**Kick-off: pneumatic linear slide module**

Our assembly lines need a straight transfer axis: a guided table that compressed air drives back and forth between two end positions. We run these lines ourselves and pay for every repair. Plan for 300 modules a year, middle-priced.

**Duty**
- Travel 300 mm, horizontal, frame fully supported, 0.5 m/s.
- Payload 24 kg, centred on the table.
- Up to 3,000 single strokes an hour.
- At least 500 N in each direction at 6 bar. Supply can rise to 8 bar.
- Each end position can be brought in by at least 20 mm with hand tools, and repeats within 0.05 mm.
- A 24 V signal for each end, both on one M8 four-pin connection.

**Space**
- At most 800 mm long, 120 mm wide and 105 mm high, without the machine's own hoses and leads.
- At most 14 kg.

**Interfaces**
- Table: two rows of five M8 screws, 79 mm apart at 70 mm pitch, with a 16 mm key and 6 H7 pins.
- Underside: M8 screws in two rows 79 mm apart, with the same key and pins.
- Both ends take our brackets: M6 screws on 44 x 32 mm, two M8 screws 79 mm apart, and the same key.
- Air arrives in 6 mm hose. The valves belong to the machine.

**Environment**
- Dry indoor halls, 10 to 50 °C, no washdown. Protection IP40.

**Repair**
- Whatever wears in the drive or at the ends of travel must be replaceable on site with hand tools, without disturbing the guide.

Processes and suppliers are open.

# The design

**Where 300 mm of cylinder can hide**

The force settles the bore first. At 6 bar a 32 mm bore with a 12 mm rod gives 0.6 x 691 mm² = 415 N on the rod side, which is too little. A 40 mm bore with a 16 mm rod gives 0.6 x 1056 = 633 N there and 754 N on the full face. At 8 bar the full face gives 1005 N, and I size the structure for that.

A cylinder of this bore is about 50 mm across. Beside a table that must carry screws 79 mm apart, it makes the module about 140 mm wide, against 120 allowed. In line behind the carriage, a barrel of some 340 mm, a table of 300 mm and the travel come to more than 900 mm, against 800. So I put the barrel inside the carriage and hold piston and rod still with the frame. The bore needs 300 of stroke, 21 of piston and 2.5 of clearance at each end. The tail plug takes 14 and the gland 8, so the carriage is 348 long. Two caps of 14, the travel, two end gaps of 8 and two plates of 16 bring the module to 724. The price is that the air hoses travel with the carriage. I tap both sides of carriage and base for a drag chain's brackets.

Carriage and base are aluminium 6061-T6 extrusions, milled where they mate. The base's section is about 1,660 mm², so over 692 mm it weighs 3.1 kg before drilling. In steel it would weigh 9 kg and take the module past 14 kg. At 300 a year I need about 208 m of base profile and 104 m of carriage profile. That justifies two dies, because a carriage cut from solid would lose half its block as chips. Plates and caps are milled from plate, and the round metal pieces are turned.

**A guide that shares its space with the barrel**

Plain slideways need running play, which works against the repeatability. Two recirculating ball rails would do the job, but a low size 15 stands about 24 mm high. Crossed rollers between V-rails need 15 mm and can be preloaded as a pair, so I take those. Long rails on the base face short rails under the carriage, all of O1 tool steel, hardened and ground for the rollers' line contact. Each bought cage is 186 long and holds twenty 6 mm rollers.

A cage moves half as far as the carriage, so at either end of travel it stands 75 mm off the carriage's centre. The outermost rollers are 85.5 mm from the cage's centre, so a centred payload stays between them. The cage still has 6 mm to the end of the short rail. I fit no pinion against creep. A stop on each end of the short rails pushes a wandering cage back on the next full stroke.

The left long rail lies against the base's wall. Six M5 set screws push the right one inward, and it can back off by 0.5 to let the cages in. The preload is set once, before delivery.

Bore and guide can never be perfectly parallel. The rod therefore ends in a collar that is loose in the rear plate, by 0.5 radially and 0.1 endwise. The rod follows the bore and carries only thrust.

**Stopping 29 kg, 3,000 times an hour**

I allow 5 kg for the carriage. With the payload, 29 kg at 0.5 m/s holds 3.6 J. The air keeps pushing while the absorber works: 1005 N x 11.5 mm adds 11.6 J. That makes 15.2 J a stroke. Each absorber takes every second stroke, so 1,500 x 15.2 J = 23 kJ an hour. Cushions inside the cylinder act only at the ends of the bore, so they drop out as soon as a user brings an end position in. I take bought hydraulic absorbers, M16 x 1, rated 35 J and 70 kJ an hour. The mean force is 15.2 J / 11.5 mm = 1320 N, and I design for a peak of 1850 N. The absorber's hardened face then lands on a steel stop in the plate, and this metal contact fixes the end position.

Each cap carries just under half of the absorber's thread, and a 42CrMo4 jaw closes it from the side. With two thirds of the thread area effective, 1850 N shears it at about 8 MPa. One M6 screw draws the jaw onto both the absorber and the end switch's bush. At 9 N m it pulls about 7.5 kN, of which 3.3 kN falls on the absorber. With the jaw slack, a 5 mm key in the absorber's tail moves the end position by 1 mm a turn, over 25 mm. The switch then follows with a feeler, 1.5 mm from its steel flag.

The stop pushes the plate outward 45.5 mm above the underside. Two screws at the foot alone, 7.5 mm up, would take about 5.6 kN each. A third screw in the base's centre rib, 21.5 mm up, brings the highest load from this tipping to about 3.1 kN. The rib exists mainly for that screw.

**Air and leads**

Two G1/8 ports sit in the carriage's left recess, each with a bought one-way throttle for 6 mm hose. The two switches plug into a small splitter in the right recess, which gives the single four-pin connection. Each lead has a loop that pays out as its switch is set. No lead of the module crosses from carriage to frame.

Exhaust throttles cannot brake against an empty chamber. After a shutdown, full flow would throw the load at an absorber with more than its 35 J, by my estimate. The machine must therefore refill through a soft-start valve, at 0.2 l/(s bar) at most, with its valve switched to one end, and give full flow only once that end's switch is on.

**Closing it up, and opening it again**

The cylinder is built into the carriage and leak-tested first. The carriage is then lowered onto the base, where a land on its tongue rests on the rib, 0.2 mm below running height. The grooves are then nearly in line, and the cages slide in from the front and lift it. Preload, plates and the rod's collar follow.

For repair, an absorber screws out toward the open gap. For new piston and rod seals, the fitter slips the rear switch out of its clamp, undoes the collar, takes off the rear plate and the rod cap's screws, and draws cap, gland, rod and piston out to the rear. The rails and their preload are not touched.

**Against the memo**

- Travel 300 mm: met.
- Payload 24 kg: it stays within the rollers at both ends of travel. Guide life is to be tested.
- 0.5 m/s through 6 mm hose at full load: to be tested.
- 3,000 strokes an hour: each absorber takes 23 of its 70 kJ. Whether the air keeps up a stroke every 1.2 s is to be tested.
- 500 N each way: met on paper at 633 and 754 N, which leaves 133 N for friction on the weaker side.
- 8 bar: met. The thinnest wall round the 40 mm bore is 2 mm, at the floor of the port holes, at 0.8 x 20 / 2 = 8 MPa, against a fatigue strength of about 95 MPa for 6061-T6.
- End setting of 20 mm: met, with 25.
- Repeatability of 0.05 mm: to be tested.
- Signals on one M8 connection: met, on pins 4 and 2.
- Size: met, at 724 x 105.5 x 92 mm over the clamp screws' heads, against 800 x 120 x 105. The machine's own plug will stand out on the right.
- Mass: the pieces add up to about 12.4 kg, against 14, still without liner and covers. To be weighed.
- Table, underside and end patterns: met. The M8 rows are 2 x 39.5 = 79 mm apart, at 70 mm pitch on the table, and the plates have M6 clearance holes on 44 x 32 mm. All have the 16 mm keyway, table and underside the 6 H7 holes.
- 10 to 50 °C: steel rails on aluminium bow both members when warm. I leave 1 mm between tongue and rib for it, but only 0.2 mm at the land in the middle. To be tested hot. At 50 °C the aluminium also outgrows the 48 mm of steel between the rails' screws by 48 x 0.000012 x 30 = 0.017 mm, which can use up the preload. Its setting must be worked out for both temperature limits before release.
- IP40: missed at the guides, which stay open and let a 1 mm wire in. The switches and plugs are bought to suit, to be tested. Must IP40 hold for the guides too, or only for the electrical parts? If for the guides too, they need folding covers before release, and a longer module, as 8 mm end gaps can't take the folds. Whether the 76 mm left to 800 is enough must still be checked.
- Site repair: met for absorbers, stops, switches, seals, the piston's guide band and the rod's bush, which is changed with its gland. Missed for the honed bore: if it wears out, the whole carriage must come off the guide. Before release the barrel needs a loose honed liner, sealed on its outside at both ports, that draws out to the rear after the gland. The carriage must grow round it, as the port holes leave only 2 mm of wall.
- Cost: not costed, so "middle-priced" stays open until quotes are in. Ground rails and a honed barrel are the expensive items.

Three weak spots remain. The absorbers sit 39.5 mm off centre, so each stop puts up to 73 N m of yaw on the guide; roller load and life under it are still to be calculated. The jaw is bent by its screw to about half its yield, by my estimate, and needs a tightening test. And the module depends on the machine's soft start: will every line have that valve? The model doesn't yet show the changes named above: it still has the bore honed directly in the carriage, without the liner or the larger section round it, and open guides with 8 mm end gaps, without folding covers.

design.py (build123d, millimetres) builds the pieces and their assembly, and ends with product, the parts list, where each made piece names the folder of its shop programs. Part 1 of 2:

FILE: design.py
"""Pneumatic linear slide module on crossed roller guides: bore 40, rod 16, stroke 300."""

import math

from build123d import *


# ---- Module. Heights (_Z) count from the underside, widths (_X) from the centre plane.
STROKE = 300
LENGTH = 2 * STROKE + 124
WIDTH = 104
HEIGHT = 90
CARRIAGE_Y = -63  # where the carriage stands, from mid-stroke
KEYWAY_W, KEYWAY_DEEP = 16, 2  # on table, plates and underside
ROW_X = 39.5  # mounting threads, stops and switches
MOUNT_THREAD = 8
CENTRING_D = 6  # H7
EDGE = 0.5  # broken edges and lead-ins

# ---- Fastenings: ISO 261 pitches, ISO 273 clearance holes, ISO 4762 heads (diameter, key, socket depth)
PITCH = {4: 0.7, 5: 0.8, 6: 1, 8: 1.25}
CLEARANCE = {4: 4.5, 5: 5.5, 6: 6.6, 8: 9}
COUNTERBORE = {5: 9.5, 6: 11}
HEAD = {4: (7, 3, 2.2), 5: (8.5, 4, 2.75), 6: (10, 5, 3.3)}
FINE_PITCH = 1  # all fine threads
SCREW = 6  # plates, caps, rails, jaws and rod
HEAD_SINK = 6.5
DOWEL_D, DOWEL_L, DOWEL_IN, DOWEL_HOLE = 5, 16, 9, 11  # ISO 2338 m6
DOWEL_SEAT, DOWEL_SLIP = DOWEL_D - 0.02, DOWEL_D + 0.03  # pressed into base and carriage; plates and caps slide on

# ---- End plates
PLATE_T = 16
TOP_ROW_Z = 81.5
GRID_X = 22
BOLT_ZS = (49.5, TOP_ROW_Z)  # M6 clearance, counterbored from inside
GRID_THREAD_ZS = (25.5, 63.5)
INNER_SINK_D, OUTER_SINK_D = 12, 14
INSIDE_SINK = 7
STOP_Z, SWITCH_Z = 45.5, 67
SWITCH_SEAT_D = 10.5
HOSE_HOLE_D, HOSE_HOLE_Z = 25, 47
REAR_HOLE_D = 18  # under the rod
PIN_HOLE_D, PIN_HOLE_Z = 3, 11
FOOT_Z, FOOT_SCREW_X, FOOT_DOWEL_X, RIB_SCREW_Z = 7.5, 42, 26, 21.5
FOOT_SCREWS = [(-FOOT_SCREW_X, FOOT_Z), (FOOT_SCREW_X, FOOT_Z), (0, RIB_SCREW_Z)]
FOOT_DOWELS = [(-FOOT_DOWEL_X, FOOT_Z), (FOOT_DOWEL_X, FOOT_Z)]
FOOT_TAP = 14.5
ANCHOR_HOLE_D, ANCHOR_SINK_D, ANCHOR_SINK = 11, 15, 11  # for the rod's collar
ANCHOR_FLOAT, ANCHOR_PLAY = 0.5, 0.1  # what the rod keeps with its screw tight, radially and endwise
COLLAR_BORE, COLLAR_FLANGE, COLLAR_SHANK, COLLAR_EDGE = 6.2, 2.5, PLATE_T - ANCHOR_SINK + ANCHOR_PLAY, 0.3

# ---- Crossed roller guide
RAIL_W, RAIL_TOP = 17.5, 31
RAIL_H = 15
RAIL_BACK_X = 46
RAIL_GAP = 3  # between a long and a short rail
RAIL_Z = RAIL_TOP - RAIL_H
TRACK_X, TRACK_Z = RAIL_BACK_X - RAIL_W - RAIL_GAP / 2, RAIL_TOP - RAIL_H / 2
TONGUE_X = TRACK_X - RAIL_GAP / 2 - RAIL_W
ROLLER_D, ROLLER_L, ROLLER_PITCH, ROLLERS = 6, 5.8, 9, 20
VEE_DEEP = ROLLER_D / math.sqrt(2) - RAIL_GAP / 2  # 90 degrees
VEE_RELIEF_W, VEE_RELIEF_DEEP = 1.5, 3.8  # run-out for the grinding wheel
VEE_LEAD, VEE_LEAD_L = 0.8, 4  # the groove deepens at each end, to take the cage in
RAIL_END_GAP = 1  # a long rail to each plate, which so seats on the base alone
RAIL_PITCH, RAIL_HOLE = 57, 10.5  # screws: apart, and from the rail's face
RAIL_EYE_D = 12  # a long rail's two end holes run through, and are countersunk on top
LONG_RAIL_SCREWS, SHORT_RAIL_SCREWS = 12, 6
LONG_RAIL_TAP, SHORT_RAIL_SINK, SHORT_RAIL_TAP = 8.5, 8, 11
SINK_R = 0.5  # in the short rail's counterbores, against cracks in the quench
PRELOAD_SCREW, PRELOAD_SCREWS, PRELOAD_GAP = 5, 6, 0.5  # in the right wall, only where rollers pass
FLOAT_HOLE_D = SCREW + 2 * PRELOAD_GAP  # lets the right rail back off to its wall
CAGE_L, CAGE_H, CAGE_T, CAGE_R, POCKET_PLAY = 186, 14, 2.6, 1, 0.2
CAGE_STOP_W, CAGE_STOP_H, CAGE_STOP_T, CAGE_STOP_R = 18.5, 17, 3, 2
CAGE_STOP_GAP = 1  # clear of the long rail, however the stop shifts and turns on its screw
CAGE_STOP_REACH = RAIL_HOLE + RAIL_GAP - CAGE_STOP_GAP  # from its screw across the cage's end
SMALL_SCREW, SMALL_TAP = 4, 9.5

# ---- Base
BASE_L = LENGTH - 2 * PLATE_T
LONG_RAIL_L = BASE_L - 2 * RAIL_END_GAP
FLOOR_Z, WALL_Z, RIB_TOP_W = 12, 34, 10
RIB_W, RIB_Z = 2 * SCREW, 26  # under its bevels the rib is a boss for the plates' screws
LEDGE_X = RAIL_BACK_X - RAIL_W + EDGE
FLUTE_X, FLUTE_W, FLUTE_DEEP = 16, 10, 6  # lightening flutes underneath
BASE_MOUNT_PITCH, BASE_MOUNTS, BASE_MOUNT_TAP, BASE_CENTRING_DEEP = 2 * RAIL_PITCH, 5, 10, 8
PROFILE_R = 1  # corners left as extruded
CHAIN_SCREW, CHAIN_TAP, CHAIN_PITCH, CHAIN_Z = 5, 10, 84, 45  # both sides of base and carriage are tapped for the ends of the host's drag chain

# ---- Carriage
BODY_L = 348
TABLE_W, TABLE_Z = 92, HEIGHT + KEYWAY_DEEP
TABLE_PITCH, TABLE_HOLES = 70, 5
TABLE_CENTRING_DEEP = 4  # leaves 3 over the bore
TABLE_UNDER_Z, WAIST_X, BELLY_Z, RECESS_R = 76, 30.5, 33, 6
TONGUE_Z = RIB_Z + 1  # stays clear of the rib when warmth bows base and carriage against their steel rails
REST_L, REST_Z = 100, RIB_Z + 0.2  # a land amid the tongue: until the cages are in, the carriage rests on the rib with its grooves nearly in line
PAD_X, PAD_Z = 33.5, 54  # a thicker wall along the left side, for the ports
AXIS_Z = 63
BORE_D, BORE_LEAD = 40, 1
PORT_D, PORT_PITCH, PORT_CORE = 9.728, 0.907, 8.8  # G1/8 to ISO 228
PORT_SPOT_D, PORT_SPOT, PORT_TAP, PORT_DRILL, PORT_WAY_D = 16, 0.5, 9.6, 11, 4  # 7.8 of full thread, where ISO 16030 asks 7.4
HOSE_CLIP_Y, HOSE_CLIP_Z = 105, 71  # M4 threads for the host's hose clips
PORT_YS = (20 - BODY_L / 2, BODY_L / 2 - 11)

# ---- Caps and clamps
CAP_T, CAP_SINK = 14, 7.5
EAR_Z = SWITCH_Z + SWITCH_SEAT_D / 2
CAP_SCREWS = [(-27, 76), (27, 76)]
CAP_LOW_SCREW, CAP_LOW_AT = 5, (0, 33)
CAP_TAP, CAP_LOW_TAP = 15.5, 11.5
CAP_DOWEL_AT, CAP_DOWEL_HOLE = (21, 39), 9
CAP_UNDER_Z, CAP_FOOT_X, CAP_FOOT_Z, CAP_FOOT_R = TRACK_Z + CAGE_STOP_H / 2, 7, RIB_Z + 1, 4
PLUG_SCREW_Z = 45
CLAMP_GAP, CLAMP_TAP = 1, 11.5  # the gap stays open when the jaw is tight
CLAMP_X, CLAMP_Z = ROW_X - CLAMP_GAP / 2, 57.5
JAW_X, JAW_Z0, JAW_Z1, JAW_SINK, JAW_LIP_X = 51, 35, 72, 4.5, 43
CLAMP_SCREW_L, WASHER_T = 18, 1
JAW_SEAT_X = JAW_X - JAW_SINK
JAW_PRESS = 0.03  # at 9 N m its screw draws the jaw so far on to what it grips

ROD_D, ROD_PLAY = 16, 0.04
SEAT_PLAY = 0.05  # of spigots in their seats
END_PLAY = 0.2  # of plug and gland, so that each cap seats on the carriage
RING_CORD, RING_GROOVE_W, RING_GROOVE_DEEP = 2, 2.65, 1.55
PLUG_D, PLUG_IN, PLUG_PILOT, PLUG_GROOVE_AT, PLUG_TAP = 48, 14, 2, 4, 9.5
PLUG_L, PLUG_SEAT = PLUG_IN + PLUG_PILOT, PLUG_IN + END_PLAY
GLAND_IN, GLAND_FLANGE_D, GLAND_RECESS, GLAND_GROOVE_AT, ROD_WAY_D = 8, 44, 11, 2.5, 17
GLAND_L, GLAND_SPIGOT = GLAND_IN + GLAND_RECESS, GLAND_IN + END_PLAY
BUSH_D, BUSH_L, BUSH_PRESS = 20, 10.5, 0.05
BUSH_BORE = ROD_D + 0.06  # the press fit closes it by 0.03
ROD_SEAL_D, ROD_SEAL_L, SEAL_PRESS = 24, 7, 0.5
PISTON_D, PISTON_L, PISTON_NECK_D, PISTON_NECKS = 39.4, 21, 36, (5.5, 3.5)
PISTON_SEAL_AT, PISTON_SEAL_W, PISTON_SEAL_ROOT = 7, 3.5, 32
BAND_AT, BAND_W, BAND_ROOT, BAND_PLAY = 12, 4, 37, 0.08
PISTON_PIN_D, PISTON_PIN_X, PISTON_PIN_DEEP = 3, 11, 5  # for a pin spanner
BUMPER_D, BUMPER_BORE, BUMPER_T, BUMPER_SINK, BUMPER_PLAY = 30, 16.5, 2, 1.5, 0.4
PISTON_CLEAR = 2.5  # to plug and gland at the ends of the stroke
SPIGOT_D, SPIGOT_L, ROD_THREAD, ROD_END_L = 12, 5.5, 10, PISTON_L - 2 * BUMPER_SINK
SPIGOT_CORD, SPIGOT_GROOVE_AT, SPIGOT_GROOVE_W, SPIGOT_GROOVE_ROOT = 1.5, 2, 2, 9.6
RELIEF_W, RELIEF_DEEP = 2, 0.8  # behind fine threads
ROD_FLATS, ROD_FLATS_L, ROD_TAP = 14, 8, 15
ROD_LEAD_D, ROD_LEAD_L = 14.5, 2  # the rod seal is slid on over this end
END_GAP = (BASE_L - BODY_L - 2 * CAP_T - STROKE) / 2  # cap to plate at the ends of the stroke
ROD_L = END_GAP + CAP_T + BODY_L - PLUG_IN - PISTON_CLEAR - PISTON_L + BUMPER_SINK

# ---- Stops and flags on the plates
STOP_D, STOP_H, STOP_THREAD, STOP_SHANK = 22, 7.5, 16, PLATE_T - EDGE
TOMMY_D, TOMMY_DEEP = 3, 4  # for a hook spanner
FLAG_D, FLAG_H, FLAG_SHANK, FLAG_PRESS = 12, 7, 12, 0.04

SETTING = 25  # by which each end of the stroke can be brought in
ABSORBER_PROUD = END_GAP - STOP_H
ABSORBER_L, ABSORBER_KEY, ABSORBER_KEY_DEEP, PLUNGER_D, PLUNGER_STROKE, PLUNGER_GUIDED = 80, 5, 4, 4, 12, 16
SWITCH_THREAD, SWITCH_L, SWITCH_FLATS, NUT_H = 8, 60, 13, 4
SWITCH_GAP = 1.5  # to the flag, set with a feeler after the absorber; the switch is sure to act at 2.4
SWITCH_PROUD = END_GAP - FLAG_H - SWITCH_GAP
SWITCH_BUSH_SHANK, SWITCH_BUSH_HEAD, SWITCH_BUSH_BORE = SWITCH_PROUD + CAP_T + SETTING, 7, 8.2
SWITCH_BUSH_L = SWITCH_BUSH_SHANK + SWITCH_BUSH_HEAD
SPLITTER_L, SPLITTER_H, SPLITTER_T, SPLITTER_Z = 32, 32, 14, 55
SPLITTER_SCREW_Y, SPLITTER_SCREW_Z, SPLITTER_GRIP = 10, 43.5, 8
SOCKET_Z, HOST_PLUG_Z, SOCKET_L, PLUG_BODY_D, PLUG_BODY_L, LEAD_D = 64, 50, 7, 10, 28, 3  # M8 to IEC 61076-2-104
CLIP_Y, CLIP_Z, CLIP_W, CLIP_T, CLIP_BORE, CLIP_REACH = 72, 36.5, 10, 1, 3.4, 8.5  # CLIP_REACH: from the lead to the screw
THROTTLE_STUD, THROTTLE_D, THROTTLE_FLATS, THROTTLE_H, THROTTLE_HEX = 5.5, 14, 12, 14.5, 3
HOSE_D, HOSE_AT, HOSE_REACH = 6, 6, 22

FROM_TOP = (Align.CENTER, Align.CENTER, Align.MAX)
FROM_FOOT = (Align.CENTER, Align.CENTER, Align.MIN)
UP, DOWN, FRONT, REAR, LEFT, RIGHT = (0, 0, 1), (0, 0, -1), (0, -1, 0), (0, 1, 0), (-1, 0, 0), (1, 0, 0)
SIDES = (-1, 1)


def row(count, pitch):
    """Evenly spaced places about zero."""
    return [(k - (count - 1) / 2) * pitch for k in range(count)]


def pair(x, *heights):
    return [(side * x, z) for z in heights for side in SIDES]


def facing(way, x, y, z):
    """A place whose z points that way; where that is level, its y points up."""
    across = (1, 0, 0) if way in (UP, DOWN) else Vector(UP).cross(Vector(way))
    return Location(Plane((x, y, z), x_dir=across, z_dir=way))


LONG_RAIL_YS, SHORT_RAIL_YS = row(LONG_RAIL_SCREWS, RAIL_PITCH), row(SHORT_RAIL_SCREWS, RAIL_PITCH)
LONG_SCREW_X, SHORT_SCREW_X = TRACK_X + RAIL_GAP / 2 + RAIL_HOLE, TRACK_X - RAIL_GAP / 2 - RAIL_HOLE
TABLE_YS, BASE_MOUNT_YS, ROLLER_YS = row(TABLE_HOLES, TABLE_PITCH), row(BASE_MOUNTS, BASE_MOUNT_PITCH), row(ROLLERS, ROLLER_PITCH)
RAIL_EYE_YS, PRELOAD_YS, CHAIN_YS = (LONG_RAIL_YS[0], LONG_RAIL_YS[-1]), row(PRELOAD_SCREWS, RAIL_PITCH), row(2, CHAIN_PITCH)
ROLLER_TILTS = [45 * (-1) ** k for k in range(ROLLERS)]


# ---- Features, cut downward from the current locations


def drilled(d, depth):
    Cylinder(d / 2, depth, align=FROM_TOP, mode=Mode.SUBTRACT)


def countersunk(d, lead=EDGE):
    Cone(d / 2, d / 2 + lead, lead, align=FROM_TOP, mode=Mode.SUBTRACT)


def tapped(d, depth):
    """A blind thread, with two pitches of core hole under it."""
    drilled(d, depth)
    drilled(d - PITCH[d], depth + 2 * PITCH[d])


def counterbored(screw, sink, through):
    drilled(CLEARANCE[screw], through)
    drilled(COUNTERBORE[screw], sink)


def half_section(points):
    """The sketch of a turned piece, from (diameter, z) corners."""
    with BuildSketch(Plane.XZ) as section:
        with BuildLine():
            Polyline([(d / 2, z) for d, z in points], close=True)
        make_face()
    return section.sketch


def groove(outer, root, z, width):
    return [(outer, z), (root, z), (root, z + width), (outer, z + width)]


def corners_at(sketch, points):
    return [v for v in sketch.vertices() if any(math.dist((abs(v.X), v.Y), p) < 1e-6 for p in points)]


def mirrored(half):
    return half + [(-x, z) for x, z in reversed(half)]


# ---- Frame

BASE_FLUTE = [(FLUTE_X - FLUTE_W / 2, 0), (FLUTE_X - FLUTE_W / 2, FLUTE_DEEP), (FLUTE_X + FLUTE_W / 2, FLUTE_DEEP), (FLUTE_X + FLUTE_W / 2, 0)]
BASE_HALF = [(KEYWAY_W / 2, KEYWAY_DEEP), (KEYWAY_W / 2, 0), *BASE_FLUTE, (WIDTH / 2, 0), (WIDTH / 2, WALL_Z), (RAIL_BACK_X, WALL_Z), (RAIL_BACK_X, RAIL_Z),
             (LEDGE_X, RAIL_Z), (LEDGE_X, FLOOR_Z), (RIB_W / 2, FLOOR_Z), (RIB_W / 2, RIB_Z - (RIB_W - RIB_TOP_W) / 2), (RIB_TOP_W / 2, RIB_Z)]
BASE_ROUNDS = [*BASE_FLUTE[1:3], (LEDGE_X, FLOOR_Z), (RIB_W / 2, FLOOR_Z)]


def make_base():
    """A channel with a centre rib. The left wall is the guide's datum."""
    with BuildPart() as base:
        with BuildSketch(Plane.XZ) as section:
            Polygon(*mirrored(BASE_HALF), align=None)
            fillet(corners_at(section, BASE_ROUNDS), PROFILE_R)
            chamfer(corners_at(section, [(WIDTH / 2, 0), (WIDTH / 2, WALL_Z)]), EDGE)
            with Locations((RAIL_BACK_X, RAIL_Z)):
                Rectangle(PRELOAD_GAP, WALL_Z - RAIL_Z, align=Align.MIN, mode=Mode.SUBTRACT)
        extrude(amount=BASE_L / 2, both=True)
        with Locations([facing(DOWN, side * LONG_SCREW_X, y, 0) for side in SIDES for y in LONG_RAIL_YS]):
            drilled(FLOAT_HOLE_D, RAIL_Z)
            drilled(COUNTERBORE[SCREW], HEAD_SINK)
        with Locations([facing(DOWN, side * ROW_X, y, 0) for side in SIDES for y in BASE_MOUNT_YS]):
            tapped(MOUNT_THREAD, BASE_MOUNT_TAP)
        with Locations([facing(DOWN, 0, y, KEYWAY_DEEP) for y in BASE_MOUNT_YS]):
            drilled(CENTRING_D, BASE_CENTRING_DEEP)
        with Locations([facing(RIGHT, WIDTH / 2, y, TRACK_Z) for y in PRELOAD_YS]):
            drilled(PRELOAD_SCREW, WIDTH / 2 - RAIL_BACK_X)
        with Locations([facing(way, way[0] * WIDTH / 2, y, FOOT_Z) for way in (LEFT, RIGHT) for y in CHAIN_YS]):
            tapped(CHAIN_SCREW, CHAIN_TAP)
        for way in (FRONT, REAR):
            with Locations(facing(way, 0, way[1] * BASE_L / 2, 0)):
                with Locations(FOOT_SCREWS):
                    tapped(SCREW, FOOT_TAP)
                with Locations(FOOT_DOWELS):
                    drilled(DOWEL_SEAT, DOWEL_HOLE)
    return base.part


def plate_blank():
    """What both end plates share. z = 0 is the face against the base, y is up."""
    with BuildPart() as plate:
        with BuildSketch() as outline:
            Rectangle(WIDTH, HEIGHT, align=(Align.CENTER, Align.MIN))
            chamfer(outline.vertices(), EDGE)
        extrude(amount=PLATE_T)
        with Locations((0, HEIGHT / 2, PLATE_T)):
            Box(KEYWAY_W, HEIGHT, KEYWAY_DEEP, align=FROM_TOP, mode=Mode.SUBTRACT)
        with Locations((0, 0, PLATE_T)):
            with Locations(FOOT_SCREWS[:2]):
                counterbored(SCREW, HEAD_SINK, PLATE_T)
            with Locations(FOOT_SCREWS[2]):
                counterbored(SCREW, HEAD_SINK + KEYWAY_DEEP, PLATE_T)
            for d, places in ((DOWEL_SLIP, FOOT_DOWELS), (PIN_HOLE_D, [(0, PIN_HOLE_Z)]), (CENTRING_D, [(0, TOP_ROW_Z)]),
                              (SCREW, pair(GRID_X, *GRID_THREAD_ZS)), (CLEARANCE[SCREW], pair(GRID_X, *BOLT_ZS)),
                              (CLEARANCE[MOUNT_THREAD], pair(ROW_X, TOP_ROW_Z)), (SWITCH_SEAT_D, pair(ROW_X, SWITCH_Z)), (STOP_THREAD, pair(ROW_X, STOP_Z))):
                with Locations(places):
                    drilled(d, PLATE_T)
        for d, places in ((INNER_SINK_D, pair(GRID_X, *BOLT_ZS)), (OUTER_SINK_D, pair(ROW_X, TOP_ROW_Z))):
            with Locations([facing(DOWN, x, y, 0) for x, y in places]):
                drilled(d, INSIDE_SINK)
        for d, places in ((DOWEL_SLIP, FOOT_DOWELS), (SWITCH_SEAT_D, pair(ROW_X, SWITCH_Z))):
            with Locations([facing(DOWN, x, y, 0) for x, y in places]):
                countersunk(d)
    return plate.part


def make_front_plate():
    with BuildPart() as plate:
        add(plate_blank())
        with Locations((0, HOSE_HOLE_Z, PLATE_T)):
            drilled(HOSE_HOLE_D, PLATE_T)
    return plate.part


def make_rear_plate():
    with BuildPart() as plate:
        add(plate_blank())
        with Locations((0, STOP_Z, PLATE_T)):
            drilled(REAR_HOLE_D, PLATE_T)
        with Locations((0, AXIS_Z, PLATE_T)):
            drilled(ANCHOR_HOLE_D, PLATE_T)
            drilled(ANCHOR_SINK_D, ANCHOR_SINK)
    return plate.part


# ---- Guide. A rail lies along x, its grooved face at y = 0 looks to -y, the groove is at z = 0.


def vee(depth):
    with BuildSketch() as section:
        Polygon((0, -depth), (depth, 0), (0, depth), align=None)
    return section.face()


def rail_blank(length):
    with BuildPart() as rail:
        with BuildSketch(Plane.YZ) as section:
            Rectangle(RAIL_W, RAIL_H, align=(Align.MIN, Align.CENTER))
            chamfer(section.vertices(), EDGE)
            add(vee(VEE_DEEP), mode=Mode.SUBTRACT)
            Rectangle(VEE_RELIEF_DEEP, VEE_RELIEF_W, align=(Align.MIN, Align.CENTER), mode=Mode.SUBTRACT)
        extrude(amount=length / 2, both=True)
        for side in SIDES:
            mouth, throat = (Plane.YZ.offset(side * x) for x in (length / 2, length / 2 - VEE_LEAD_L))
            loft([mouth * vee(VEE_DEEP + VEE_LEAD), throat * vee(VEE_DEEP)], ruled=True, mode=Mode.SUBTRACT)
    return rail.part


def make_long_rail():
    with BuildPart() as rail:
        add(rail_blank(LONG_RAIL_L))
        with Locations([facing(DOWN, x, RAIL_HOLE, -RAIL_H / 2) for x in LONG_RAIL_YS]):
            tapped(SCREW, LONG_RAIL_TAP)
        with Locations([(x, RAIL_HOLE, RAIL_H / 2) for x in RAIL_EYE_YS]):
            drilled(SCREW - PITCH[SCREW], RAIL_H / 2)
            countersunk(SCREW - PITCH[SCREW], (RAIL_EYE_D - SCREW + PITCH[SCREW]) / 2)
    return rail.part


def make_short_rail():
    with BuildPart() as rail:
        add(rail_blank(BODY_L))
        with Locations([facing(DOWN, x, RAIL_HOLE, -RAIL_H / 2) for x in SHORT_RAIL_YS]):
            counterbored(SCREW, SHORT_RAIL_SINK, RAIL_H)
        floors = rail.edges().filter_by(GeomType.CIRCLE).filter_by(lambda e: math.isclose(e.radius, COUNTERBORE[SCREW] / 2)).group_by(Axis.Z)[-1]
        fillet(floors, SINK_R)
        with Locations([facing(way, way[0] * BODY_L / 2, RAIL_HOLE, 0) for way in (LEFT, RIGHT)]):
            tapped(SMALL_SCREW, SMALL_TAP)
    return rail.part


def make_cage():
    """Bought filled. Each pocket lies at its roller's angle and closes over two of its edges, so that the roller can neither drop out nor turn over."""
    with BuildPart() as cage:
        with BuildSketch():
            RectangleRounded(CAGE_L, CAGE_H, CAGE_R)
        extrude(amount=CAGE_T / 2, both=True)
        with Locations([Pos(x, 0, 0) * Rot(-tilt, 0, 0) for x, tilt in zip(ROLLER_YS, ROLLER_TILTS)]):
            Cylinder((ROLLER_D + POCKET_PLAY) / 2, ROLLER_L + POCKET_PLAY, mode=Mode.SUBTRACT)
    return cage.part


def make_cage_stop():
    """Its upper edge lies against the cap, so one screw holds it."""
    with BuildPart() as stop:
        with BuildSketch():
            with Locations((CAGE_STOP_REACH - CAGE_STOP_W / 2, 0)):
                RectangleRounded(CAGE_STOP_W, CAGE_STOP_H, CAGE_STOP_R)
            Circle(CLEARANCE[SMALL_SCREW] / 2, mode=Mode.SUBTRACT)
        extrude(amount=CAGE_STOP_T)
    return stop.part


def make_roller():
    with BuildPart() as roller:
        Cylinder(ROLLER_D / 2, ROLLER_L)
        chamfer(roller.edges().filter_by(GeomType.CIRCLE), 0.3)
    return roller.part


# ---- Carriage

SEAT_X = TONGUE_X + RAIL_W
CARRIAGE_HALF = [(TONGUE_X, TONGUE_Z), (TONGUE_X, RAIL_TOP), (SEAT_X, RAIL_TOP), (SEAT_X, BELLY_Z), (WAIST_X, BELLY_Z), (WAIST_X, TABLE_UNDER_Z),
                 (TABLE_W / 2, TABLE_UNDER_Z), (TABLE_W / 2, TABLE_Z), (KEYWAY_W / 2, TABLE_Z), (KEYWAY_W / 2, HEIGHT)]
RECESS_CORNER = (WAIST_X, TABLE_UNDER_Z)
PORT_PAD = [(WAIST_X, PAD_Z), (PAD_X, PAD_Z), (PAD_X, TABLE_UNDER_Z)]
CARRIAGE_ROUNDS = [(WAIST_X, BELLY_Z), (TABLE_W / 2, TABLE_UNDER_Z), *PORT_PAD]
WAIST_SCREWS = pair(SPLITTER_SCREW_Y, SPLITTER_SCREW_Z) + pair(CLIP_Y, CLIP_Z + CLIP_REACH)


def make_carriage():
    """Table and cylinder barrel in one."""
    with BuildPart() as carriage:
        with BuildSketch(Plane.XZ) as section:
            Polygon(*mirrored(CARRIAGE_HALF), align=None)
            with Locations((-PAD_X, PAD_Z)):
                Rectangle(PAD_X - WAIST_X, TABLE_UNDER_Z - PAD_Z, align=Align.MIN)
            fillet(corners_at(section, CARRIAGE_ROUNDS), PROFILE_R)
            fillet(corners_at(section, [RECESS_CORNER]), RECESS_R)
            chamfer(corners_at(section, [(TABLE_W / 2, TABLE_Z), (TONGUE_X, TONGUE_Z)]), EDGE)
            with Locations((0, AXIS_Z)):
                Circle(BORE_D / 2, mode=Mode.SUBTRACT)
        extrude(amount=BODY_L / 2, both=True)
        with Locations((0, 0, TONGUE_Z)):
            Box(RIB_W, REST_L, TONGUE_Z - REST_Z, align=FROM_TOP)
        with Locations([(side * ROW_X, y, TABLE_Z) for side in SIDES for y in TABLE_YS]):
            drilled(MOUNT_THREAD, TABLE_Z - TABLE_UNDER_Z)
        with Locations([(0, y, HEIGHT) for y in TABLE_YS]):
            drilled(CENTRING_D, TABLE_CENTRING_DEEP)
        with Locations([facing(DOWN, side * SHORT_SCREW_X, y, RAIL_TOP) for side in SIDES for y in SHORT_RAIL_YS]):
            tapped(SCREW, SHORT_RAIL_TAP)
        with Locations(facing(FRONT, 0, -BODY_L / 2, AXIS_Z)):
            drilled(PLUG_D, PLUG_SEAT)
            countersunk(PLUG_D, BORE_LEAD)
        with Locations(facing(REAR, 0, BODY_L / 2, AXIS_Z)):
            countersunk(BORE_D, BORE_LEAD)
        for way in (FRONT, REAR):
            with Locations(facing(way, 0, way[1] * BODY_L / 2, 0)):
                with Locations(CAP_SCREWS):
                    tapped(SCREW, CAP_TAP)
                with Locations(CAP_LOW_AT):
                    tapped(CAP_LOW_SCREW, CAP_LOW_TAP)
                with Locations(CAP_DOWEL_AT):
                    drilled(DOWEL_SEAT, DOWEL_HOLE)
        with Locations([facing(LEFT, -PAD_X, y, AXIS_Z) for y in PORT_YS]):
            drilled(PORT_SPOT_D, PORT_SPOT)
            drilled(PORT_D, PORT_SPOT + PORT_TAP)
            drilled(PORT_CORE, PORT_SPOT + PORT_DRILL)
            drilled(PORT_WAY_D, PAD_X)
        with Locations([facing(RIGHT, WAIST_X, y, z) for y, z in WAIST_SCREWS] + [facing(LEFT, -PAD_X, y, z) for y, z in pair(HOSE_CLIP_Y, HOSE_CLIP_Z)]):
            tapped(SMALL_SCREW, SMALL_TAP)
        with Locations([facing(way, way[0] * WAIST_X, y, CHAIN_Z) for way in (LEFT, RIGHT) for y in CHAIN_YS]):
            tapped(CHAIN_SCREW, CHAIN_TAP)
    return carriage.part


CAP_HALF = [(CAP_FOOT_X, CAP_FOOT_Z), (CAP_FOOT_X, CAP_UNDER_Z), (CLAMP_X, CAP_UNDER_Z), (CLAMP_X, SWITCH_Z), (ROW_X, SWITCH_Z), (ROW_X, EAR_Z),
            (WIDTH / 2, EAR_Z), (WIDTH / 2, HEIGHT)]


def cap_outline():
    with BuildSketch() as outline:
        Polygon(*mirrored(CAP_HALF), align=None)
        fillet(corners_at(outline, [(CAP_FOOT_X, CAP_UNDER_Z)]), CAP_FOOT_R)
        chamfer(corners_at(outline, [(WIDTH / 2, EAR_Z), (WIDTH / 2, HEIGHT)]), EDGE)
        with Locations(pair(ROW_X, SWITCH_Z)):
            Circle(SWITCH_SEAT_D / 2, mode=Mode.SUBTRACT)
    return outline.sketch


def cap_blank():
    """What both caps share: on either side a seat for the switch, and a half thread that takes the absorber's thrust. z = 0 lies on the carriage, y is up."""
    with BuildPart() as cap:
        extrude(cap_outline(), amount=CAP_T)
        with Locations((0, 0, CAP_T)):
            # A half nut that the jaw closes: the absorber's 1850 N shear its thread at 8 MPa, and spread it with a fifth of the jaw's force
            with Locations(pair(ROW_X, STOP_Z)):
                drilled(STOP_THREAD, CAP_T)
            with Locations(CAP_SCREWS):
                counterbored(SCREW, CAP_SINK, CAP_T)
            with Locations(CAP_LOW_AT):
                counterbored(CAP_LOW_SCREW, CAP_SINK, CAP_T)
        with Locations(facing(DOWN, *CAP_DOWEL_AT, 0)):
            drilled(DOWEL_SLIP, CAP_DOWEL_HOLE)
            countersunk(DOWEL_SLIP)
        with Locations([facing(way, way[0] * CLAMP_X, CLAMP_Z, CAP_T / 2) for way in (LEFT, RIGHT)]):
            tapped(SCREW, CLAMP_TAP)
    return cap.part


def make_tail_cap():
    with BuildPart() as cap:
        add(cap_blank())
        with Locations(facing(DOWN, 0, AXIS_Z, 0)):
            drilled(PLUG_D, PLUG_PILOT)
            countersunk(PLUG_D)
        with Locations((0, PLUG_SCREW_Z, CAP_T)):
            counterbored(SCREW, CAP_SINK, CAP_T)
    return cap.part


def make_rod_cap():
    with BuildPart() as cap:
        add(cap_blank())
        with Locations(facing(DOWN, 0, AXIS_Z, 0)):
            drilled(GLAND_FLANGE_D, GLAND_RECESS)
            countersunk(GLAND_FLANGE_D)
            drilled(ROD_WAY_D, CAP_T)
    return cap.part


def make_clamp_jaw():
    """Drawn in the cap's coordinates. It bridges absorber and switch bush, so that its one screw locks both; its seats are plain, and the cap's ear keeps it upright when slack."""
    with BuildPart() as jaw:
        with BuildSketch() as outline:
            with Locations((CLAMP_X + CLAMP_GAP, JAW_Z0)):
                Rectangle(JAW_X - CLAMP_X - CLAMP_GAP, JAW_Z1 - JAW_Z0, align=Align.MIN)
            chamfer(outline.vertices().group_by(Axis.X)[-1], EDGE)
            for d, z in ((STOP_THREAD, STOP_Z), (SWITCH_SEAT_D, SWITCH_Z)):
                with Locations((ROW_X - JAW_PRESS, z)):
                    Circle(d / 2, mode=Mode.SUBTRACT)
            with Locations((ROW_X, SWITCH_Z)):  # cut back, or the seat would end in a feather edge
                Rectangle(JAW_LIP_X - ROW_X, SWITCH_SEAT_D, align=Align.MIN, mode=Mode.SUBTRACT)
        extrude(amount=CAP_T)
        with Locations(facing(RIGHT, JAW_X, CLAMP_Z, CAP_T / 2)):
            counterbored(SCREW, JAW_SINK, JAW_X - CLAMP_X)
    return jaw.part


# ---- Cylinder. Turned pieces stand on their axis z.


def make_tail_plug():
    """z = 0 faces the piston."""
    d = PLUG_D - SEAT_PLAY
    with BuildPart() as plug:
        revolve(half_section([(0, 0), (d - 2 * EDGE, 0), (d, EDGE), *groove(d, PLUG_D - 2 * RING_GROOVE_DEEP, PLUG_GROOVE_AT, RING_GROOVE_W),
                              (d, PLUG_L - EDGE), (d - 2 * EDGE, PLUG_L), (0, PLUG_L)]), Axis.Z)
        with Locations((0, PLUG_SCREW_Z - AXIS_Z, PLUG_L)):
            tapped(SCREW, PLUG_TAP)
    return plug.part


def make_gland():
    """z = 0 faces the piston. The cap centres on its flange and keeps it and the rod seal in."""
    d, flange = BORE_D - SEAT_PLAY, GLAND_FLANGE_D - SEAT_PLAY
    with BuildPart() as gland:
        revolve(half_section([(0, 0), (d - 2 * EDGE, 0), (d, EDGE), *groove(d, BORE_D - 2 * RING_GROOVE_DEEP, GLAND_GROOVE_AT, RING_GROOVE_W), (d, GLAND_SPIGOT),
                              (flange, GLAND_SPIGOT), (flange, GLAND_L - EDGE), (flange - 2 * EDGE, GLAND_L), (0, GLAND_L)]), Axis.Z)
        with Locations(facing(DOWN, 0, 0, 0)):
            drilled(ROD_WAY_D, GLAND_L)
            drilled(BUSH_D, BUSH_L)
            countersunk(BUSH_D)
        with Locations((0, 0, GLAND_L)):
            drilled(ROD_SEAL_D, ROD_SEAL_L)
            countersunk(ROD_SEAL_D)
    return gland.part


def make_rod_bush():
    with BuildPart() as bush:
        Cylinder((BUSH_D + BUSH_PRESS) / 2, BUSH_L, align=FROM_FOOT)
        Hole(BUSH_BORE / 2)
        chamfer(bush.edges().filter_by(GeomType.CIRCLE), EDGE)
    return bush.part


def make_piston():
    """z = 0 faces the tail plug. Its necks leave the air ways open at the ends of the stroke."""
    first, last = PISTON_NECKS[0], PISTON_L - PISTON_NECKS[1]
    with BuildPart() as piston:
        revolve(half_section([(0, 0), (PISTON_NECK_D - 2 * EDGE, 0), (PISTON_NECK_D, EDGE), (PISTON_NECK_D, first), (PISTON_D, first),
                              *groove(PISTON_D, PISTON_SEAL_ROOT, PISTON_SEAL_AT, PISTON_SEAL_W), *groove(PISTON_D, BAND_ROOT, BAND_AT, BAND_W),
                              (PISTON_D, last), (PISTON_NECK_D, last), (PISTON_NECK_D, PISTON_L - EDGE), (PISTON_NECK_D - 2 * EDGE, PISTON_L), (0, PISTON_L)]), Axis.Z)
        with Locations(facing(DOWN, 0, 0, 0), (0, 0, PISTON_L)):
            drilled(BUMPER_D, BUMPER_SINK)
        with Locations((0, 0, PISTON_L - BUMPER_SINK)):
            drilled(ROD_THREAD, PISTON_L)
            drilled(SPIGOT_D, SPIGOT_L + EDGE)
            countersunk(SPIGOT_D)
        with Locations([facing(DOWN, side * PISTON_PIN_X, 0, BUMPER_SINK) for side in SIDES]):
            drilled(PISTON_PIN_D, PISTON_PIN_DEEP)
    return piston.part


def make_piston_rod():
    """z = 0 is the shoulder on which the piston seats."""
    d, spigot, neck = ROD_D - ROD_PLAY, SPIGOT_D - SEAT_PLAY, ROD_THREAD - 2 * RELIEF_DEEP
    with BuildPart() as rod:
        revolve(half_section([(0, -ROD_END_L), (neck, -ROD_END_L), (ROD_THREAD, RELIEF_DEEP - ROD_END_L), (ROD_THREAD, -SPIGOT_L - RELIEF_W), (neck, -SPIGOT_L - RELIEF_W),
                              (neck, -SPIGOT_L), (spigot - 2 * EDGE, -SPIGOT_L), (spigot, EDGE - SPIGOT_L),
                              *groove(spigot, SPIGOT_GROOVE_ROOT, -SPIGOT_GROOVE_AT - SPIGOT_GROOVE_W, SPIGOT_GROOVE_W), (spigot, 0),
                              (d, 0), (d, ROD_L - ROD_LEAD_L), (ROD_LEAD_D, ROD_L), (0, ROD_L)]), Axis.Z)
        with Locations((0, 0, ROD_L)):
            tapped(SCREW, ROD_TAP)
        with BuildSketch(Plane.XZ):  # spanner flats, which run out at 45 degrees for the seal's sake
            x, z = ROD_FLATS / 2, ROD_L - ROD_FLATS_L
            Polygon((x, ROD_L), (x, z), (ROD_D, z - ROD_D + x), (ROD_D, ROD_L), align=None)
            mirror(about=Plane.YZ)
        extrude(amount=ROD_D, both=True, mode=Mode.SUBTRACT)
    return rod.part


def make_anchor_collar():
    """Screwed tight to the rod's end at z = 0, and loose in the rear plate: it takes the push and pull, and lets the rod follow the bore."""
    shank, flange, top = ANCHOR_HOLE_D - 2 * ANCHOR_FLOAT, ANCHOR_SINK_D - 2 * ANCHOR_FLOAT, COLLAR_SHANK + COLLAR_FLANGE
    with BuildPart() as collar:
        revolve(half_section([(0, 0), (shank - 2 * COLLAR_EDGE, 0), (shank, COLLAR_EDGE), (shank, COLLAR_SHANK), (flange, COLLAR_SHANK),
                              (flange, top - COLLAR_EDGE), (flange - 2 * COLLAR_EDGE, top), (0, top)]), Axis.Z)
        Hole(COLLAR_BORE / 2)
    return collar.part


def make_bumper():
    with BuildPart() as bumper:
        Cylinder((BUMPER_D - BUMPER_PLAY) / 2, BUMPER_T, align=FROM_FOOT)
        Hole(BUMPER_BORE / 2)
    return bumper.part


def make_piston_seal():
    """Double-acting, drawn at its free size."""
    w = PISTON_SEAL_W - 0.3
    with BuildPart() as seal:
        revolve(half_section([(PISTON_SEAL_ROOT, -w / 2), (BORE_D - 2, -w / 2), (BORE_D + 2 * SEAL_PRESS, -w / 6), (BORE_D + 2 * SEAL_PRESS, w / 6),
                              (BORE_D - 2, w / 2), (PISTON_SEAL_ROOT, w / 2)]), Axis.Z)
    return seal.part


def make_wear_band():
    with BuildPart() as band:
        Cylinder((BORE_D - BAND_PLAY) / 2, BAND_W - 0.1)
        Hole(BAND_ROOT / 2)
        Box(BORE_D, 1.5, BAND_W, align=(Align.MIN, Align.CENTER, Align.CENTER), mode=Mode.SUBTRACT)
    return band.part


def make_rod_seal():
    """A U-cup that opens toward the air, with a wiper lip behind it; drawn at its free size."""
    lip = ROD_D - 2 * SEAL_PRESS
    with BuildPart() as seal:
        revolve(half_section([(lip + 1, 0), (ROD_D + 2.5, 0), (ROD_D + 4, 2.5), (ROD_SEAL_D - 2.5, 0), (ROD_SEAL_D, 0), (ROD_SEAL_D + SEAL_PRESS, 1), (ROD_SEAL_D, 3),
                              (ROD_SEAL_D, ROD_SEAL_L), (ROD_D - SEAL_PRESS, ROD_SEAL_L), (ROD_D + 1, ROD_SEAL_L - 2), (ROD_D + 1, 3), (lip, 1)]), Axis.Z)
    return seal.part


def make_o_ring(bore, cord):
    with BuildPart() as ring:
        Torus((bore + cord) / 2, cord / 2)
    return ring.part


# ---- Stops and end switches


def make_stop():
    """z = 0 lies on the plate. The screw through it is the anvil for the absorber's plunger."""
    neck = STOP_THREAD - 2 * RELIEF_DEEP
    with BuildPart() as stop:
        revolve(half_section([(SCREW, -STOP_SHANK), (neck, -STOP_SHANK), (STOP_THREAD, RELIEF_DEEP - STOP_SHANK), (STOP_THREAD, -RELIEF_W), (neck, -RELIEF_W), (neck, 0),
                              (STOP_D, 0), (STOP_D, STOP_H - EDGE), (STOP_D - 2 * EDGE, STOP_H), (SCREW + 2 * EDGE, STOP_H), (SCREW, STOP_H - EDGE)]), Axis.Z)
        with Locations(facing(DOWN, 0, 0, -STOP_SHANK)):
            drilled(COUNTERBORE[SCREW], HEAD_SINK)
        with Locations([facing(way, way[0] * STOP_D / 2, 0, STOP_H / 2) for way in (LEFT, RIGHT)]):
            drilled(TOMMY_D, TOMMY_DEEP)
    return stop.part


def make_flag():
    """The steel target of an end switch. z = 0 lies on the plate."""
    shank = SWITCH_SEAT_D + FLAG_PRESS
    with BuildPart() as flag:
        revolve(half_section([(0, -FLAG_SHANK), (shank - 2 * EDGE, -FLAG_SHANK), (shank, EDGE - FLAG_SHANK), (shank, 0), (FLAG_D, 0),
                              (FLAG_D, FLAG_H - EDGE), (FLAG_D - 2 * EDGE, FLAG_H), (0, FLAG_H)]), Axis.Z)
    return flag.part


def make_switch_bush():
    """Keeps the jaw's force off the switch, which is locked in its hexagon on the bench, flush with z = 0. With the jaw slack it slides in its seat, and draws out to the rear."""
    with BuildPart() as bush:
        Cylinder(SWITCH_SEAT_D / 2, SWITCH_BUSH_SHANK, align=FROM_TOP)
        chamfer(bush.edges().sort_by(Axis.Z)[-1], EDGE)
        with BuildSketch(Plane.XY.offset(-SWITCH_BUSH_SHANK)):
            RegularPolygon(SWITCH_FLATS / 2, 6, major_radius=False)
        extrude(amount=-SWITCH_BUSH_HEAD)
        drilled(SWITCH_THREAD, SWITCH_BUSH_L)
        drilled(SWITCH_BUSH_BORE, SWITCH_BUSH_SHANK)
    return bush.part


# ---- Bought units


def make_absorber():
    """Its hardened face at z = 0 ends the stroke. With the jaw slack, a key in its tail sets that end by 1 a turn, or screws it right out."""
    with BuildPart() as body:
        Cylinder(STOP_THREAD / 2, ABSORBER_L, align=FROM_TOP)
        chamfer(body.edges().filter_by(GeomType.CIRCLE), RELIEF_DEEP)
        drilled(PLUNGER_D + 0.1, PLUNGER_GUIDED + PLUNGER_STROKE)
        hex_socket(ABSORBER_KEY, ABSORBER_KEY_DEEP - ABSORBER_L, ABSORBER_KEY_DEEP)
    return body.part


def make_plunger():
    with BuildPart() as plunger:
        with Locations((0, 0, PLUNGER_STROKE)):
            Cylinder(PLUNGER_D / 2, PLUNGER_GUIDED + PLUNGER_STROKE, align=FROM_TOP)
        chamfer(plunger.edges().sort_by(Axis.Z)[-1], 0.3)
    return plunger.part


def make_switch_nut():
    with BuildPart() as nut:
        with BuildSketch():
            RegularPolygon(SWITCH_FLATS / 2, 6, major_radius=False)
            Circle(SWITCH_THREAD / 2, mode=Mode.SUBTRACT)
        extrude(amount=NUT_H)
    return nut.part


def make_end_switch():
    with BuildPart() as switch:
        Cylinder(SWITCH_THREAD / 2, SWITCH_L - 5, align=FROM_TOP)
        chamfer(switch.edges().filter_by(GeomType.CIRCLE), EDGE)
        Cylinder(LEAD_D / 2 + 1, SWITCH_L, align=FROM_TOP)
    return switch.part


def make_splitter():
    """z = 0 lies on the carriage. A keyed M8 socket at each end, and on its flange the four-pin plug for the host's lead, which points out of the recess."""
    with BuildPart() as splitter:
        with BuildSketch():
            RectangleRounded(SPLITTER_L, SPLITTER_H, 2)
        extrude(amount=SPLITTER_GRIP)
        with BuildSketch():
            with Locations((0, SOCKET_Z - SPLITTER_Z)):
                RectangleRounded(SPLITTER_L, SPLITTER_T, 2)
        extrude(amount=SPLITTER_T)
        with Locations([(side * SPLITTER_SCREW_Y, SPLITTER_SCREW_Z - SPLITTER_Z, SPLITTER_GRIP) for side in SIDES]):
            drilled(CLEARANCE[SMALL_SCREW], SPLITTER_GRIP)
        with Locations([facing(way, way[0] * SPLITTER_L / 2, SOCKET_Z - SPLITTER_Z, SPLITTER_T / 2) for way in (LEFT, RIGHT)]):
            drilled(SWITCH_THREAD, SOCKET_L + 1)
        with Locations((0, HOST_PLUG_Z - SPLITTER_Z, SPLITTER_GRIP)):
            Cylinder(SWITCH_THREAD / 2, SOCKET_L + 2, align=FROM_FOOT)
            with Locations((0, 0, SOCKET_L + 2)):
                drilled(6, SOCKET_L)
                with Locations([(x, y, -1) for x, y in ((-1.7, 0.5), (1.7, 0.5), (-1.1, -1.5), (1.1, -1.5))]):
                    Cylinder(0.5, SOCKET_L, align=FROM_TOP)
    return splitter.part


def make_switch_plug():
    with BuildPart() as plug:
        revolve(half_section([(0, -SOCKET_L), (SWITCH_THREAD - 1, -SOCKET_L), (SWITCH_THREAD, EDGE - SOCKET_L), (SWITCH_THREAD, 0), (PLUG_BODY_D, 0), (PLUG_BODY_D, 7),
                              (PLUG_BODY_D - 1, 7), (PLUG_BODY_D - 1, 18), (LEAD_D + 2, PLUG_BODY_L), (0, PLUG_BODY_L)]), Axis.Z)
    return plug.part


def make_lead_clip():
    """A half saddle. z = 0 lies on the carriage, the screw is at the origin, and the lead runs under it along x."""
    r = CLIP_BORE / 2
    with BuildPart() as clip:
        with BuildSketch(Plane.YZ):
            with Locations((-CLIP_REACH, 0)):
                SlotOverall(2 * (CLIP_BORE + CLIP_T), CLIP_BORE + 2 * CLIP_T, rotation=90)
                Rectangle(CLIP_REACH + CLIP_W / 2, CLIP_T, align=Align.MIN)
                SlotOverall(4 * r, 2 * r, rotation=90, mode=Mode.SUBTRACT)
            split(bisect_by=Plane.XZ, keep=Keep.BOTTOM)
        extrude(amount=CLIP_W / 2, both=True)
        Hole(CLEARANCE[SMALL_SCREW] / 2)
    return clip.part


def make_throttle():
    """Banjo with a needle screw on top, and a push-in socket toward +x. z = 0 is its sealing face."""
    with BuildPart() as throttle:
        Cylinder(PORT_D / 2, THROTTLE_STUD, align=FROM_TOP)
        Cylinder(THROTTLE_D / 2, THROTTLE_H - THROTTLE_HEX, align=FROM_FOOT)
        with BuildSketch(Plane.XY.offset(THROTTLE_H - THROTTLE_HEX)):
            RegularPolygon(THROTTLE_FLATS / 2, 6, major_radius=False)
        extrude(amount=THROTTLE_HEX)
        with Locations((0, 0, THROTTLE_H)):
            drilled(5, 1)
            Box(1, 5, 2, align=FROM_TOP, mode=Mode.SUBTRACT)
        with Locations(facing(RIGHT, HOSE_REACH, 0, HOSE_AT)):
            Cylinder(HOSE_D / 2 + 2, HOSE_REACH, align=FROM_TOP)
            drilled(HOSE_D, 13)
            drilled(PORT_WAY_D, HOSE_REACH)
        with Locations((0, 0, HOSE_AT + PORT_WAY_D / 2 + EDGE)):
            drilled(PORT_WAY_D + 1, THROTTLE_H)
    return throttle.part


def hex_socket(key, z, depth):
    with BuildSketch(Plane.XY.offset(z)) as socket:
        RegularPolygon(key / 2, 6, major_radius=False)
    extrude(socket.sketch, amount=-depth, mode=Mode.SUBTRACT)


def make_cap_screw(d, length):
    head, key, depth = HEAD[d]
    tip = min(0.12 * d, 0.6)
    with BuildPart() as screw:
        revolve(half_section([(0, -length), (d - 2 * tip, -length), (d, tip - length), (d, 0), (head, 0), (head, 0.9 * d), (0.9 * head, d), (0, d)]), Axis.Z)
        hex_socket(key, d, depth)
    return screw.part


def make_clamp_screw():
    """z = 0 lies under its captive disc spring, which is drawn pressed flat; it keeps the jaw's force as the thread crests bed in."""
    with BuildPart() as screw:
        with Locations((0, 0, WASHER_T)):
            add(make_cap_screw(SCREW, CLAMP_SCREW_L))
        Cylinder(HEAD[SCREW][0] / 2, WASHER_T, align=FROM_FOOT)
    return screw.part


def make_set_screw():
    with BuildPart() as screw:
        Cylinder(PRELOAD_SCREW / 2, WIDTH / 2 - RAIL_BACK_X, align=FROM_TOP)
        chamfer(screw.edges().sort_by(Axis.Z)[0], 0.6)
        hex_socket(2.5, 0, 2)
    return screw.part


def make_dowel():
    with BuildPart() as dowel:
        Cylinder(DOWEL_D / 2, DOWEL_L, align=FROM_FOOT)
        chamfer(dowel.edges().filter_by(GeomType.CIRCLE), 0.6)
    return dowel.part

# ---- Places

ENDS = (FRONT, REAR)
PLATES = [facing(way, 0, way[1] * BASE_L / 2, 0) for way in ENDS]
CAPS = [facing(way, 0, CARRIAGE_Y + way[1] * BODY_L / 2, 0) for way in ENDS]
CAP_FACE_YS = [CARRIAGE_Y + way[1] * (BODY_L / 2 + CAP_T) for way in ENDS]
ABSORBERS = [facing(way, ROW_X, y + way[1] * ABSORBER_PROUD, STOP_Z) for way, y in zip(ENDS, CAP_FACE_YS)]
SWITCHES = [facing(way, ROW_X, y + way[1] * SWITCH_PROUD, SWITCH_Z) for way, y in zip(ENDS, CAP_FACE_YS)]
JAW_SEATS = [facing(RIGHT, JAW_SEAT_X, y - way[1] * CAP_T / 2, CLAMP_Z) for way, y in zip(ENDS, CAP_FACE_YS)]
STOPS = [facing(way, ROW_X, -way[1] * BASE_L / 2, STOP_Z) for way in (REAR, FRONT)]
PLUG = facing(FRONT, 0, CARRIAGE_Y - BODY_L / 2 + PLUG_IN, AXIS_Z)
GLAND = facing(REAR, 0, CARRIAGE_Y + BODY_L / 2 - GLAND_IN, AXIS_Z)
ROD = facing(REAR, 0, BASE_L / 2 - ROD_L, AXIS_Z)
PISTON = ROD * Pos(0, 0, BUMPER_SINK - PISTON_L)
CAGE_Y = CARRIAGE_Y / 2  # the rollers travel half as far as the carriage
CLIPS = [facing(RIGHT, WAIST_X, CARRIAGE_Y + way[1] * CLIP_Y, CLIP_Z + CLIP_REACH) for way in ENDS]
TRAVEL = [-STROKE / 2 - CARRIAGE_Y, STROKE / 2 - CARRIAGE_Y]

if __name__ == "__main__":
    long_rail, short_rail, cage, roller, cage_stop = make_long_rail(), make_short_rail(), make_cage(), make_roller(), make_cage_stop()
    jaw, bumper, stop, flag, switch_bush = make_clamp_jaw(), make_bumper(), make_stop(), make_flag(), make_switch_bush()
    absorber, plunger, switch, switch_plug, throttle = make_absorber(), make_plunger(), make_end_switch(), make_switch_plug(), make_throttle()
    switch_nut, clamp_screw, clip = make_switch_nut(), make_clamp_screw(), make_lead_clip()
    m6x16, m6x20, m5x16 = make_cap_screw(6, 16), make_cap_screw(6, 20), make_cap_screw(5, 16)
    m4x8, m4x10, m4x16, set_screw, dowel = make_cap_screw(4, 8), make_cap_screw(4, 10), make_cap_screw(4, 16), make_set_screw(), make_dowel()
    cage_stops = [facing(way, side * SHORT_SCREW_X, CARRIAGE_Y + way[1] * BODY_L / 2, TRACK_Z) * Rot(0, 0, 180 * (side == way[1])) for way in ENDS for side in SIDES]

    assembly = Compound(children=[
        Pos(0, 0, 0) * make_base(),  # Base-1
        PLATES[0] * make_front_plate(),  # Front plate-1
        PLATES[1] * make_rear_plate(),  # Rear plate-1
        *[at * Pos(x, z, PLATE_T - HEAD_SINK - KEYWAY_DEEP * (x == 0)) * m6x20 for at in PLATES for x, z in FOOT_SCREWS],  # Plate screw
        *[at * Pos(x, z, -DOWEL_IN) * dowel for at in PLATES for x, z in FOOT_DOWELS],  # Plate dowel
        *[Pos(side * (TRACK_X + RAIL_GAP / 2), 0, TRACK_Z) * Rot(0, 0, -90 * side) * long_rail for side in SIDES],  # Long rail
        *[facing(DOWN, side * LONG_SCREW_X, y, HEAD_SINK) * m6x16 for side in SIDES for y in LONG_RAIL_YS],  # Long rail screw
        *[facing(RIGHT, WIDTH / 2, y, TRACK_Z) * set_screw for y in PRELOAD_YS],  # Preload screw
        *[at * stop for at in STOPS],  # Stop
        *[at * facing(DOWN, 0, 0, HEAD_SINK - STOP_SHANK) * m6x16 for at in STOPS],  # Anvil screw
        *[at * Pos(0, SWITCH_Z - STOP_Z, 0) * flag for at in STOPS],  # Flag
        ROD * make_piston_rod(),  # Piston rod-1
        ROD * Pos(0, 0, ROD_L) * make_anchor_collar(),  # Anchor collar-1
        ROD * Pos(0, 0, ROD_L + COLLAR_SHANK + COLLAR_FLANGE) * m6x20,  # Anchor screw-1
        ROD * Pos(0, 0, -SPIGOT_GROOVE_AT - SPIGOT_GROOVE_W / 2) * make_o_ring(9.5, SPIGOT_CORD),  # Rod O-ring-1
        PISTON * make_piston(),  # Piston-1
        PISTON * Pos(0, 0, PISTON_SEAL_AT + PISTON_SEAL_W / 2) * make_piston_seal(),  # Piston seal-1
        PISTON * Pos(0, 0, BAND_AT + BAND_W / 2) * Rot(0, 0, 90) * make_wear_band(),  # Wear band-1
        *[PISTON * Pos(0, 0, z) * bumper for z in (BUMPER_SINK - BUMPER_T, PISTON_L - BUMPER_SINK)],  # Bumper
        *[facing(RIGHT, side * TRACK_X, CAGE_Y, TRACK_Z) * cage for side in SIDES],  # Cage
        *[Pos(side * TRACK_X, CAGE_Y + y, TRACK_Z) * Rot(0, tilt, 0) * roller for side in SIDES for y, tilt in zip(ROLLER_YS, ROLLER_TILTS)],  # Roller
        Pos(0, CARRIAGE_Y, 0) * make_carriage(),  # Carriage-1
        *[Pos(side * SEAT_X, CARRIAGE_Y, TRACK_Z) * Rot(0, 0, 90 * side) * short_rail for side in SIDES],  # Short rail
        *[facing(DOWN, side * SHORT_SCREW_X, CARRIAGE_Y + y, RAIL_Z + SHORT_RAIL_SINK) * m6x16 for side in SIDES for y in SHORT_RAIL_YS],  # Short rail screw
        *[at * cage_stop for at in cage_stops],  # Cage stop
        *[at * Pos(0, 0, CAGE_STOP_T) * m4x10 for at in cage_stops],  # Cage stop screw
        PLUG * make_tail_plug(),  # Tail plug-1
        PLUG * Pos(0, 0, PLUG_GROOVE_AT + RING_GROOVE_W / 2) * make_o_ring(45, RING_CORD),  # Plug O-ring-1
        GLAND * make_gland(),  # Gland-1
        GLAND * Pos(0, 0, GLAND_GROOVE_AT + RING_GROOVE_W / 2) * make_o_ring(37, RING_CORD),  # Gland O-ring-1
        GLAND * make_rod_bush(),  # Rod bush-1
        GLAND * Pos(0, 0, GLAND_L - ROD_SEAL_L) * make_rod_seal(),  # Rod seal-1
        CAPS[0] * make_tail_cap(),  # Tail cap-1
        CAPS[1] * make_rod_cap(),  # Rod cap-1
        *[at * Pos(*CAP_DOWEL_AT, -DOWEL_IN) * dowel for at in CAPS],  # Cap dowel
        *[at * Pos(x, z, CAP_T - CAP_SINK) * m6x20 for at in CAPS for x, z in CAP_SCREWS],  # Cap screw
        *[at * Pos(*CAP_LOW_AT, CAP_T - CAP_SINK) * m5x16 for at in CAPS],  # Lower cap screw
        CAPS[0] * Pos(0, PLUG_SCREW_Z, CAP_T - CAP_SINK) * make_cap_screw(6, 12),  # Plug screw-1
        *[facing(FRONT, 0, y, 0) * jaw for y in (CAP_FACE_YS[0] + CAP_T, CAP_FACE_YS[1])],  # Clamp jaw
        *[at * clamp_screw for at in JAW_SEATS],  # Clamp screw
        *[at * absorber for at in ABSORBERS],  # Absorber
        *[at * plunger for at in ABSORBERS],  # Plunger
        *[at * switch_bush for at in SWITCHES],  # Switch bush
        *[at * switch for at in SWITCHES],  # End switch
        *[at * Pos(0, 0, -SWITCH_BUSH_L - NUT_H) * switch_nut for at in SWITCHES],  # Switch nut
        facing(RIGHT, WAIST_X, CARRIAGE_Y, SPLITTER_Z) * make_splitter(),  # Splitter-1
        *[facing(RIGHT, WAIST_X + SPLITTER_GRIP, CARRIAGE_Y + side * SPLITTER_SCREW_Y, SPLITTER_SCREW_Z) * m4x16 for side in SIDES],  # Splitter screw
        *[facing(way, WAIST_X + SPLITTER_T / 2, CARRIAGE_Y + way[1] * SPLITTER_L / 2, SOCKET_Z) * switch_plug for way in ENDS],  # Switch plug
        *[at * clip for at in CLIPS],  # Lead clip
        *[at * Pos(0, 0, CLIP_T) * m4x8 for at in CLIPS],  # Clip screw
        *[facing(LEFT, PORT_SPOT - PAD_X, CARRIAGE_Y + y, AXIS_Z) * Rot(0, 0, 180 * (y < 0)) * throttle for y in PORT_YS],  # Throttle
    ])

    def copies(name, last, first=1):
        return [f"{name}-{k}" for k in range(first, last + 1)]

    def put(names, way=None, travel=30):
        step = {"put": [names] if isinstance(names, str) else names}
        return step if way is None else {**step, "from": way, "travel": travel}

    def stretched_on(name):
        return {"put": [name], "in_place": "opened"}

    def looped_lead(way, face_y):
        """From an end switch round a loop, through its clip, to its plug. The loop pays out as the switch is set."""
        inward, y, x = -way[1], CARRIAGE_Y + way[1] * CLIP_Y, WAIST_X + CLIP_BORE / 2
        far, near, along = (SWITCH_Z - CLIP_Z) / 2, (SOCKET_Z - CLIP_Z) / 2, [0, inward, 0]
        enters, leaves = y + inward * CLIP_W / 2, y - inward * CLIP_W / 2
        stations = [([ROW_X, face_y + inward * (SWITCH_L - SWITCH_PROUD), SWITCH_Z], along), ([ROW_X, enters, SWITCH_Z], along),
                    ([ROW_X, enters + inward * far, CLIP_Z + far], DOWN), ([x, enters, CLIP_Z], way), ([x, leaves, CLIP_Z], way),
                    ([x, leaves - inward * near, CLIP_Z + near], UP), ([x, leaves, SOCKET_Z], along),
                    ([WAIST_X + SPLITTER_T / 2, CARRIAGE_Y + way[1] * (SPLITTER_L / 2 + PLUG_BODY_L), SOCKET_Z], along)]
        return {"d": LEAD_D, "finish": "black rubber", "through": [["carriage", at, heading] for at, heading in stations]}

    def thread(male, d, pitch, z0, z1, x=0, y=0):
        return {"male": male, "d": d, "pitch": pitch, "from": [x, y, z0], "to": [x, y, z1]}

    def made(folder, material, finish, **more):
        return {"folder": folder, "material": material, "finish": finish, **more}

    def black_screw(size):
        return {"bought": size, "finish": "blackened steel"}

    ALUMINIUM, RED, BLACK = "aluminium 6061-T6", "#c8445a anodised aluminium", "#26292c anodised aluminium"
    HANDS = ("left", "right")
    CLAMPS = (("front", 1, "Tail cap-1"), ("rear", 2, "Rod cap-1"))
    ABSORBER = "hydraulic shock absorber M16x1, 12 mm stroke, 35 J, 70 kJ/h, with hardened stop face, hexagon socket and return spring"
    ROLLER_CAGE = "crossed roller cage strip, size 6, pitch 9, with 20 captive rollers 6 x 5.8"
    TEMPERED = "alloy steel 42CrMo4"  # as sold, 30 HRC
    plate_threads, cap_threads = ([thread(False, STOP_THREAD, FINE_PITCH, 0, t, x, z) for x, z in pair(ROW_X, STOP_Z)] for t in (PLATE_T, CAP_T))
    cage_copies = [[f"Cage-{k + 1}", *copies("Roller", (k + 1) * ROLLERS, k * ROLLERS + 1)] for k in range(2)]
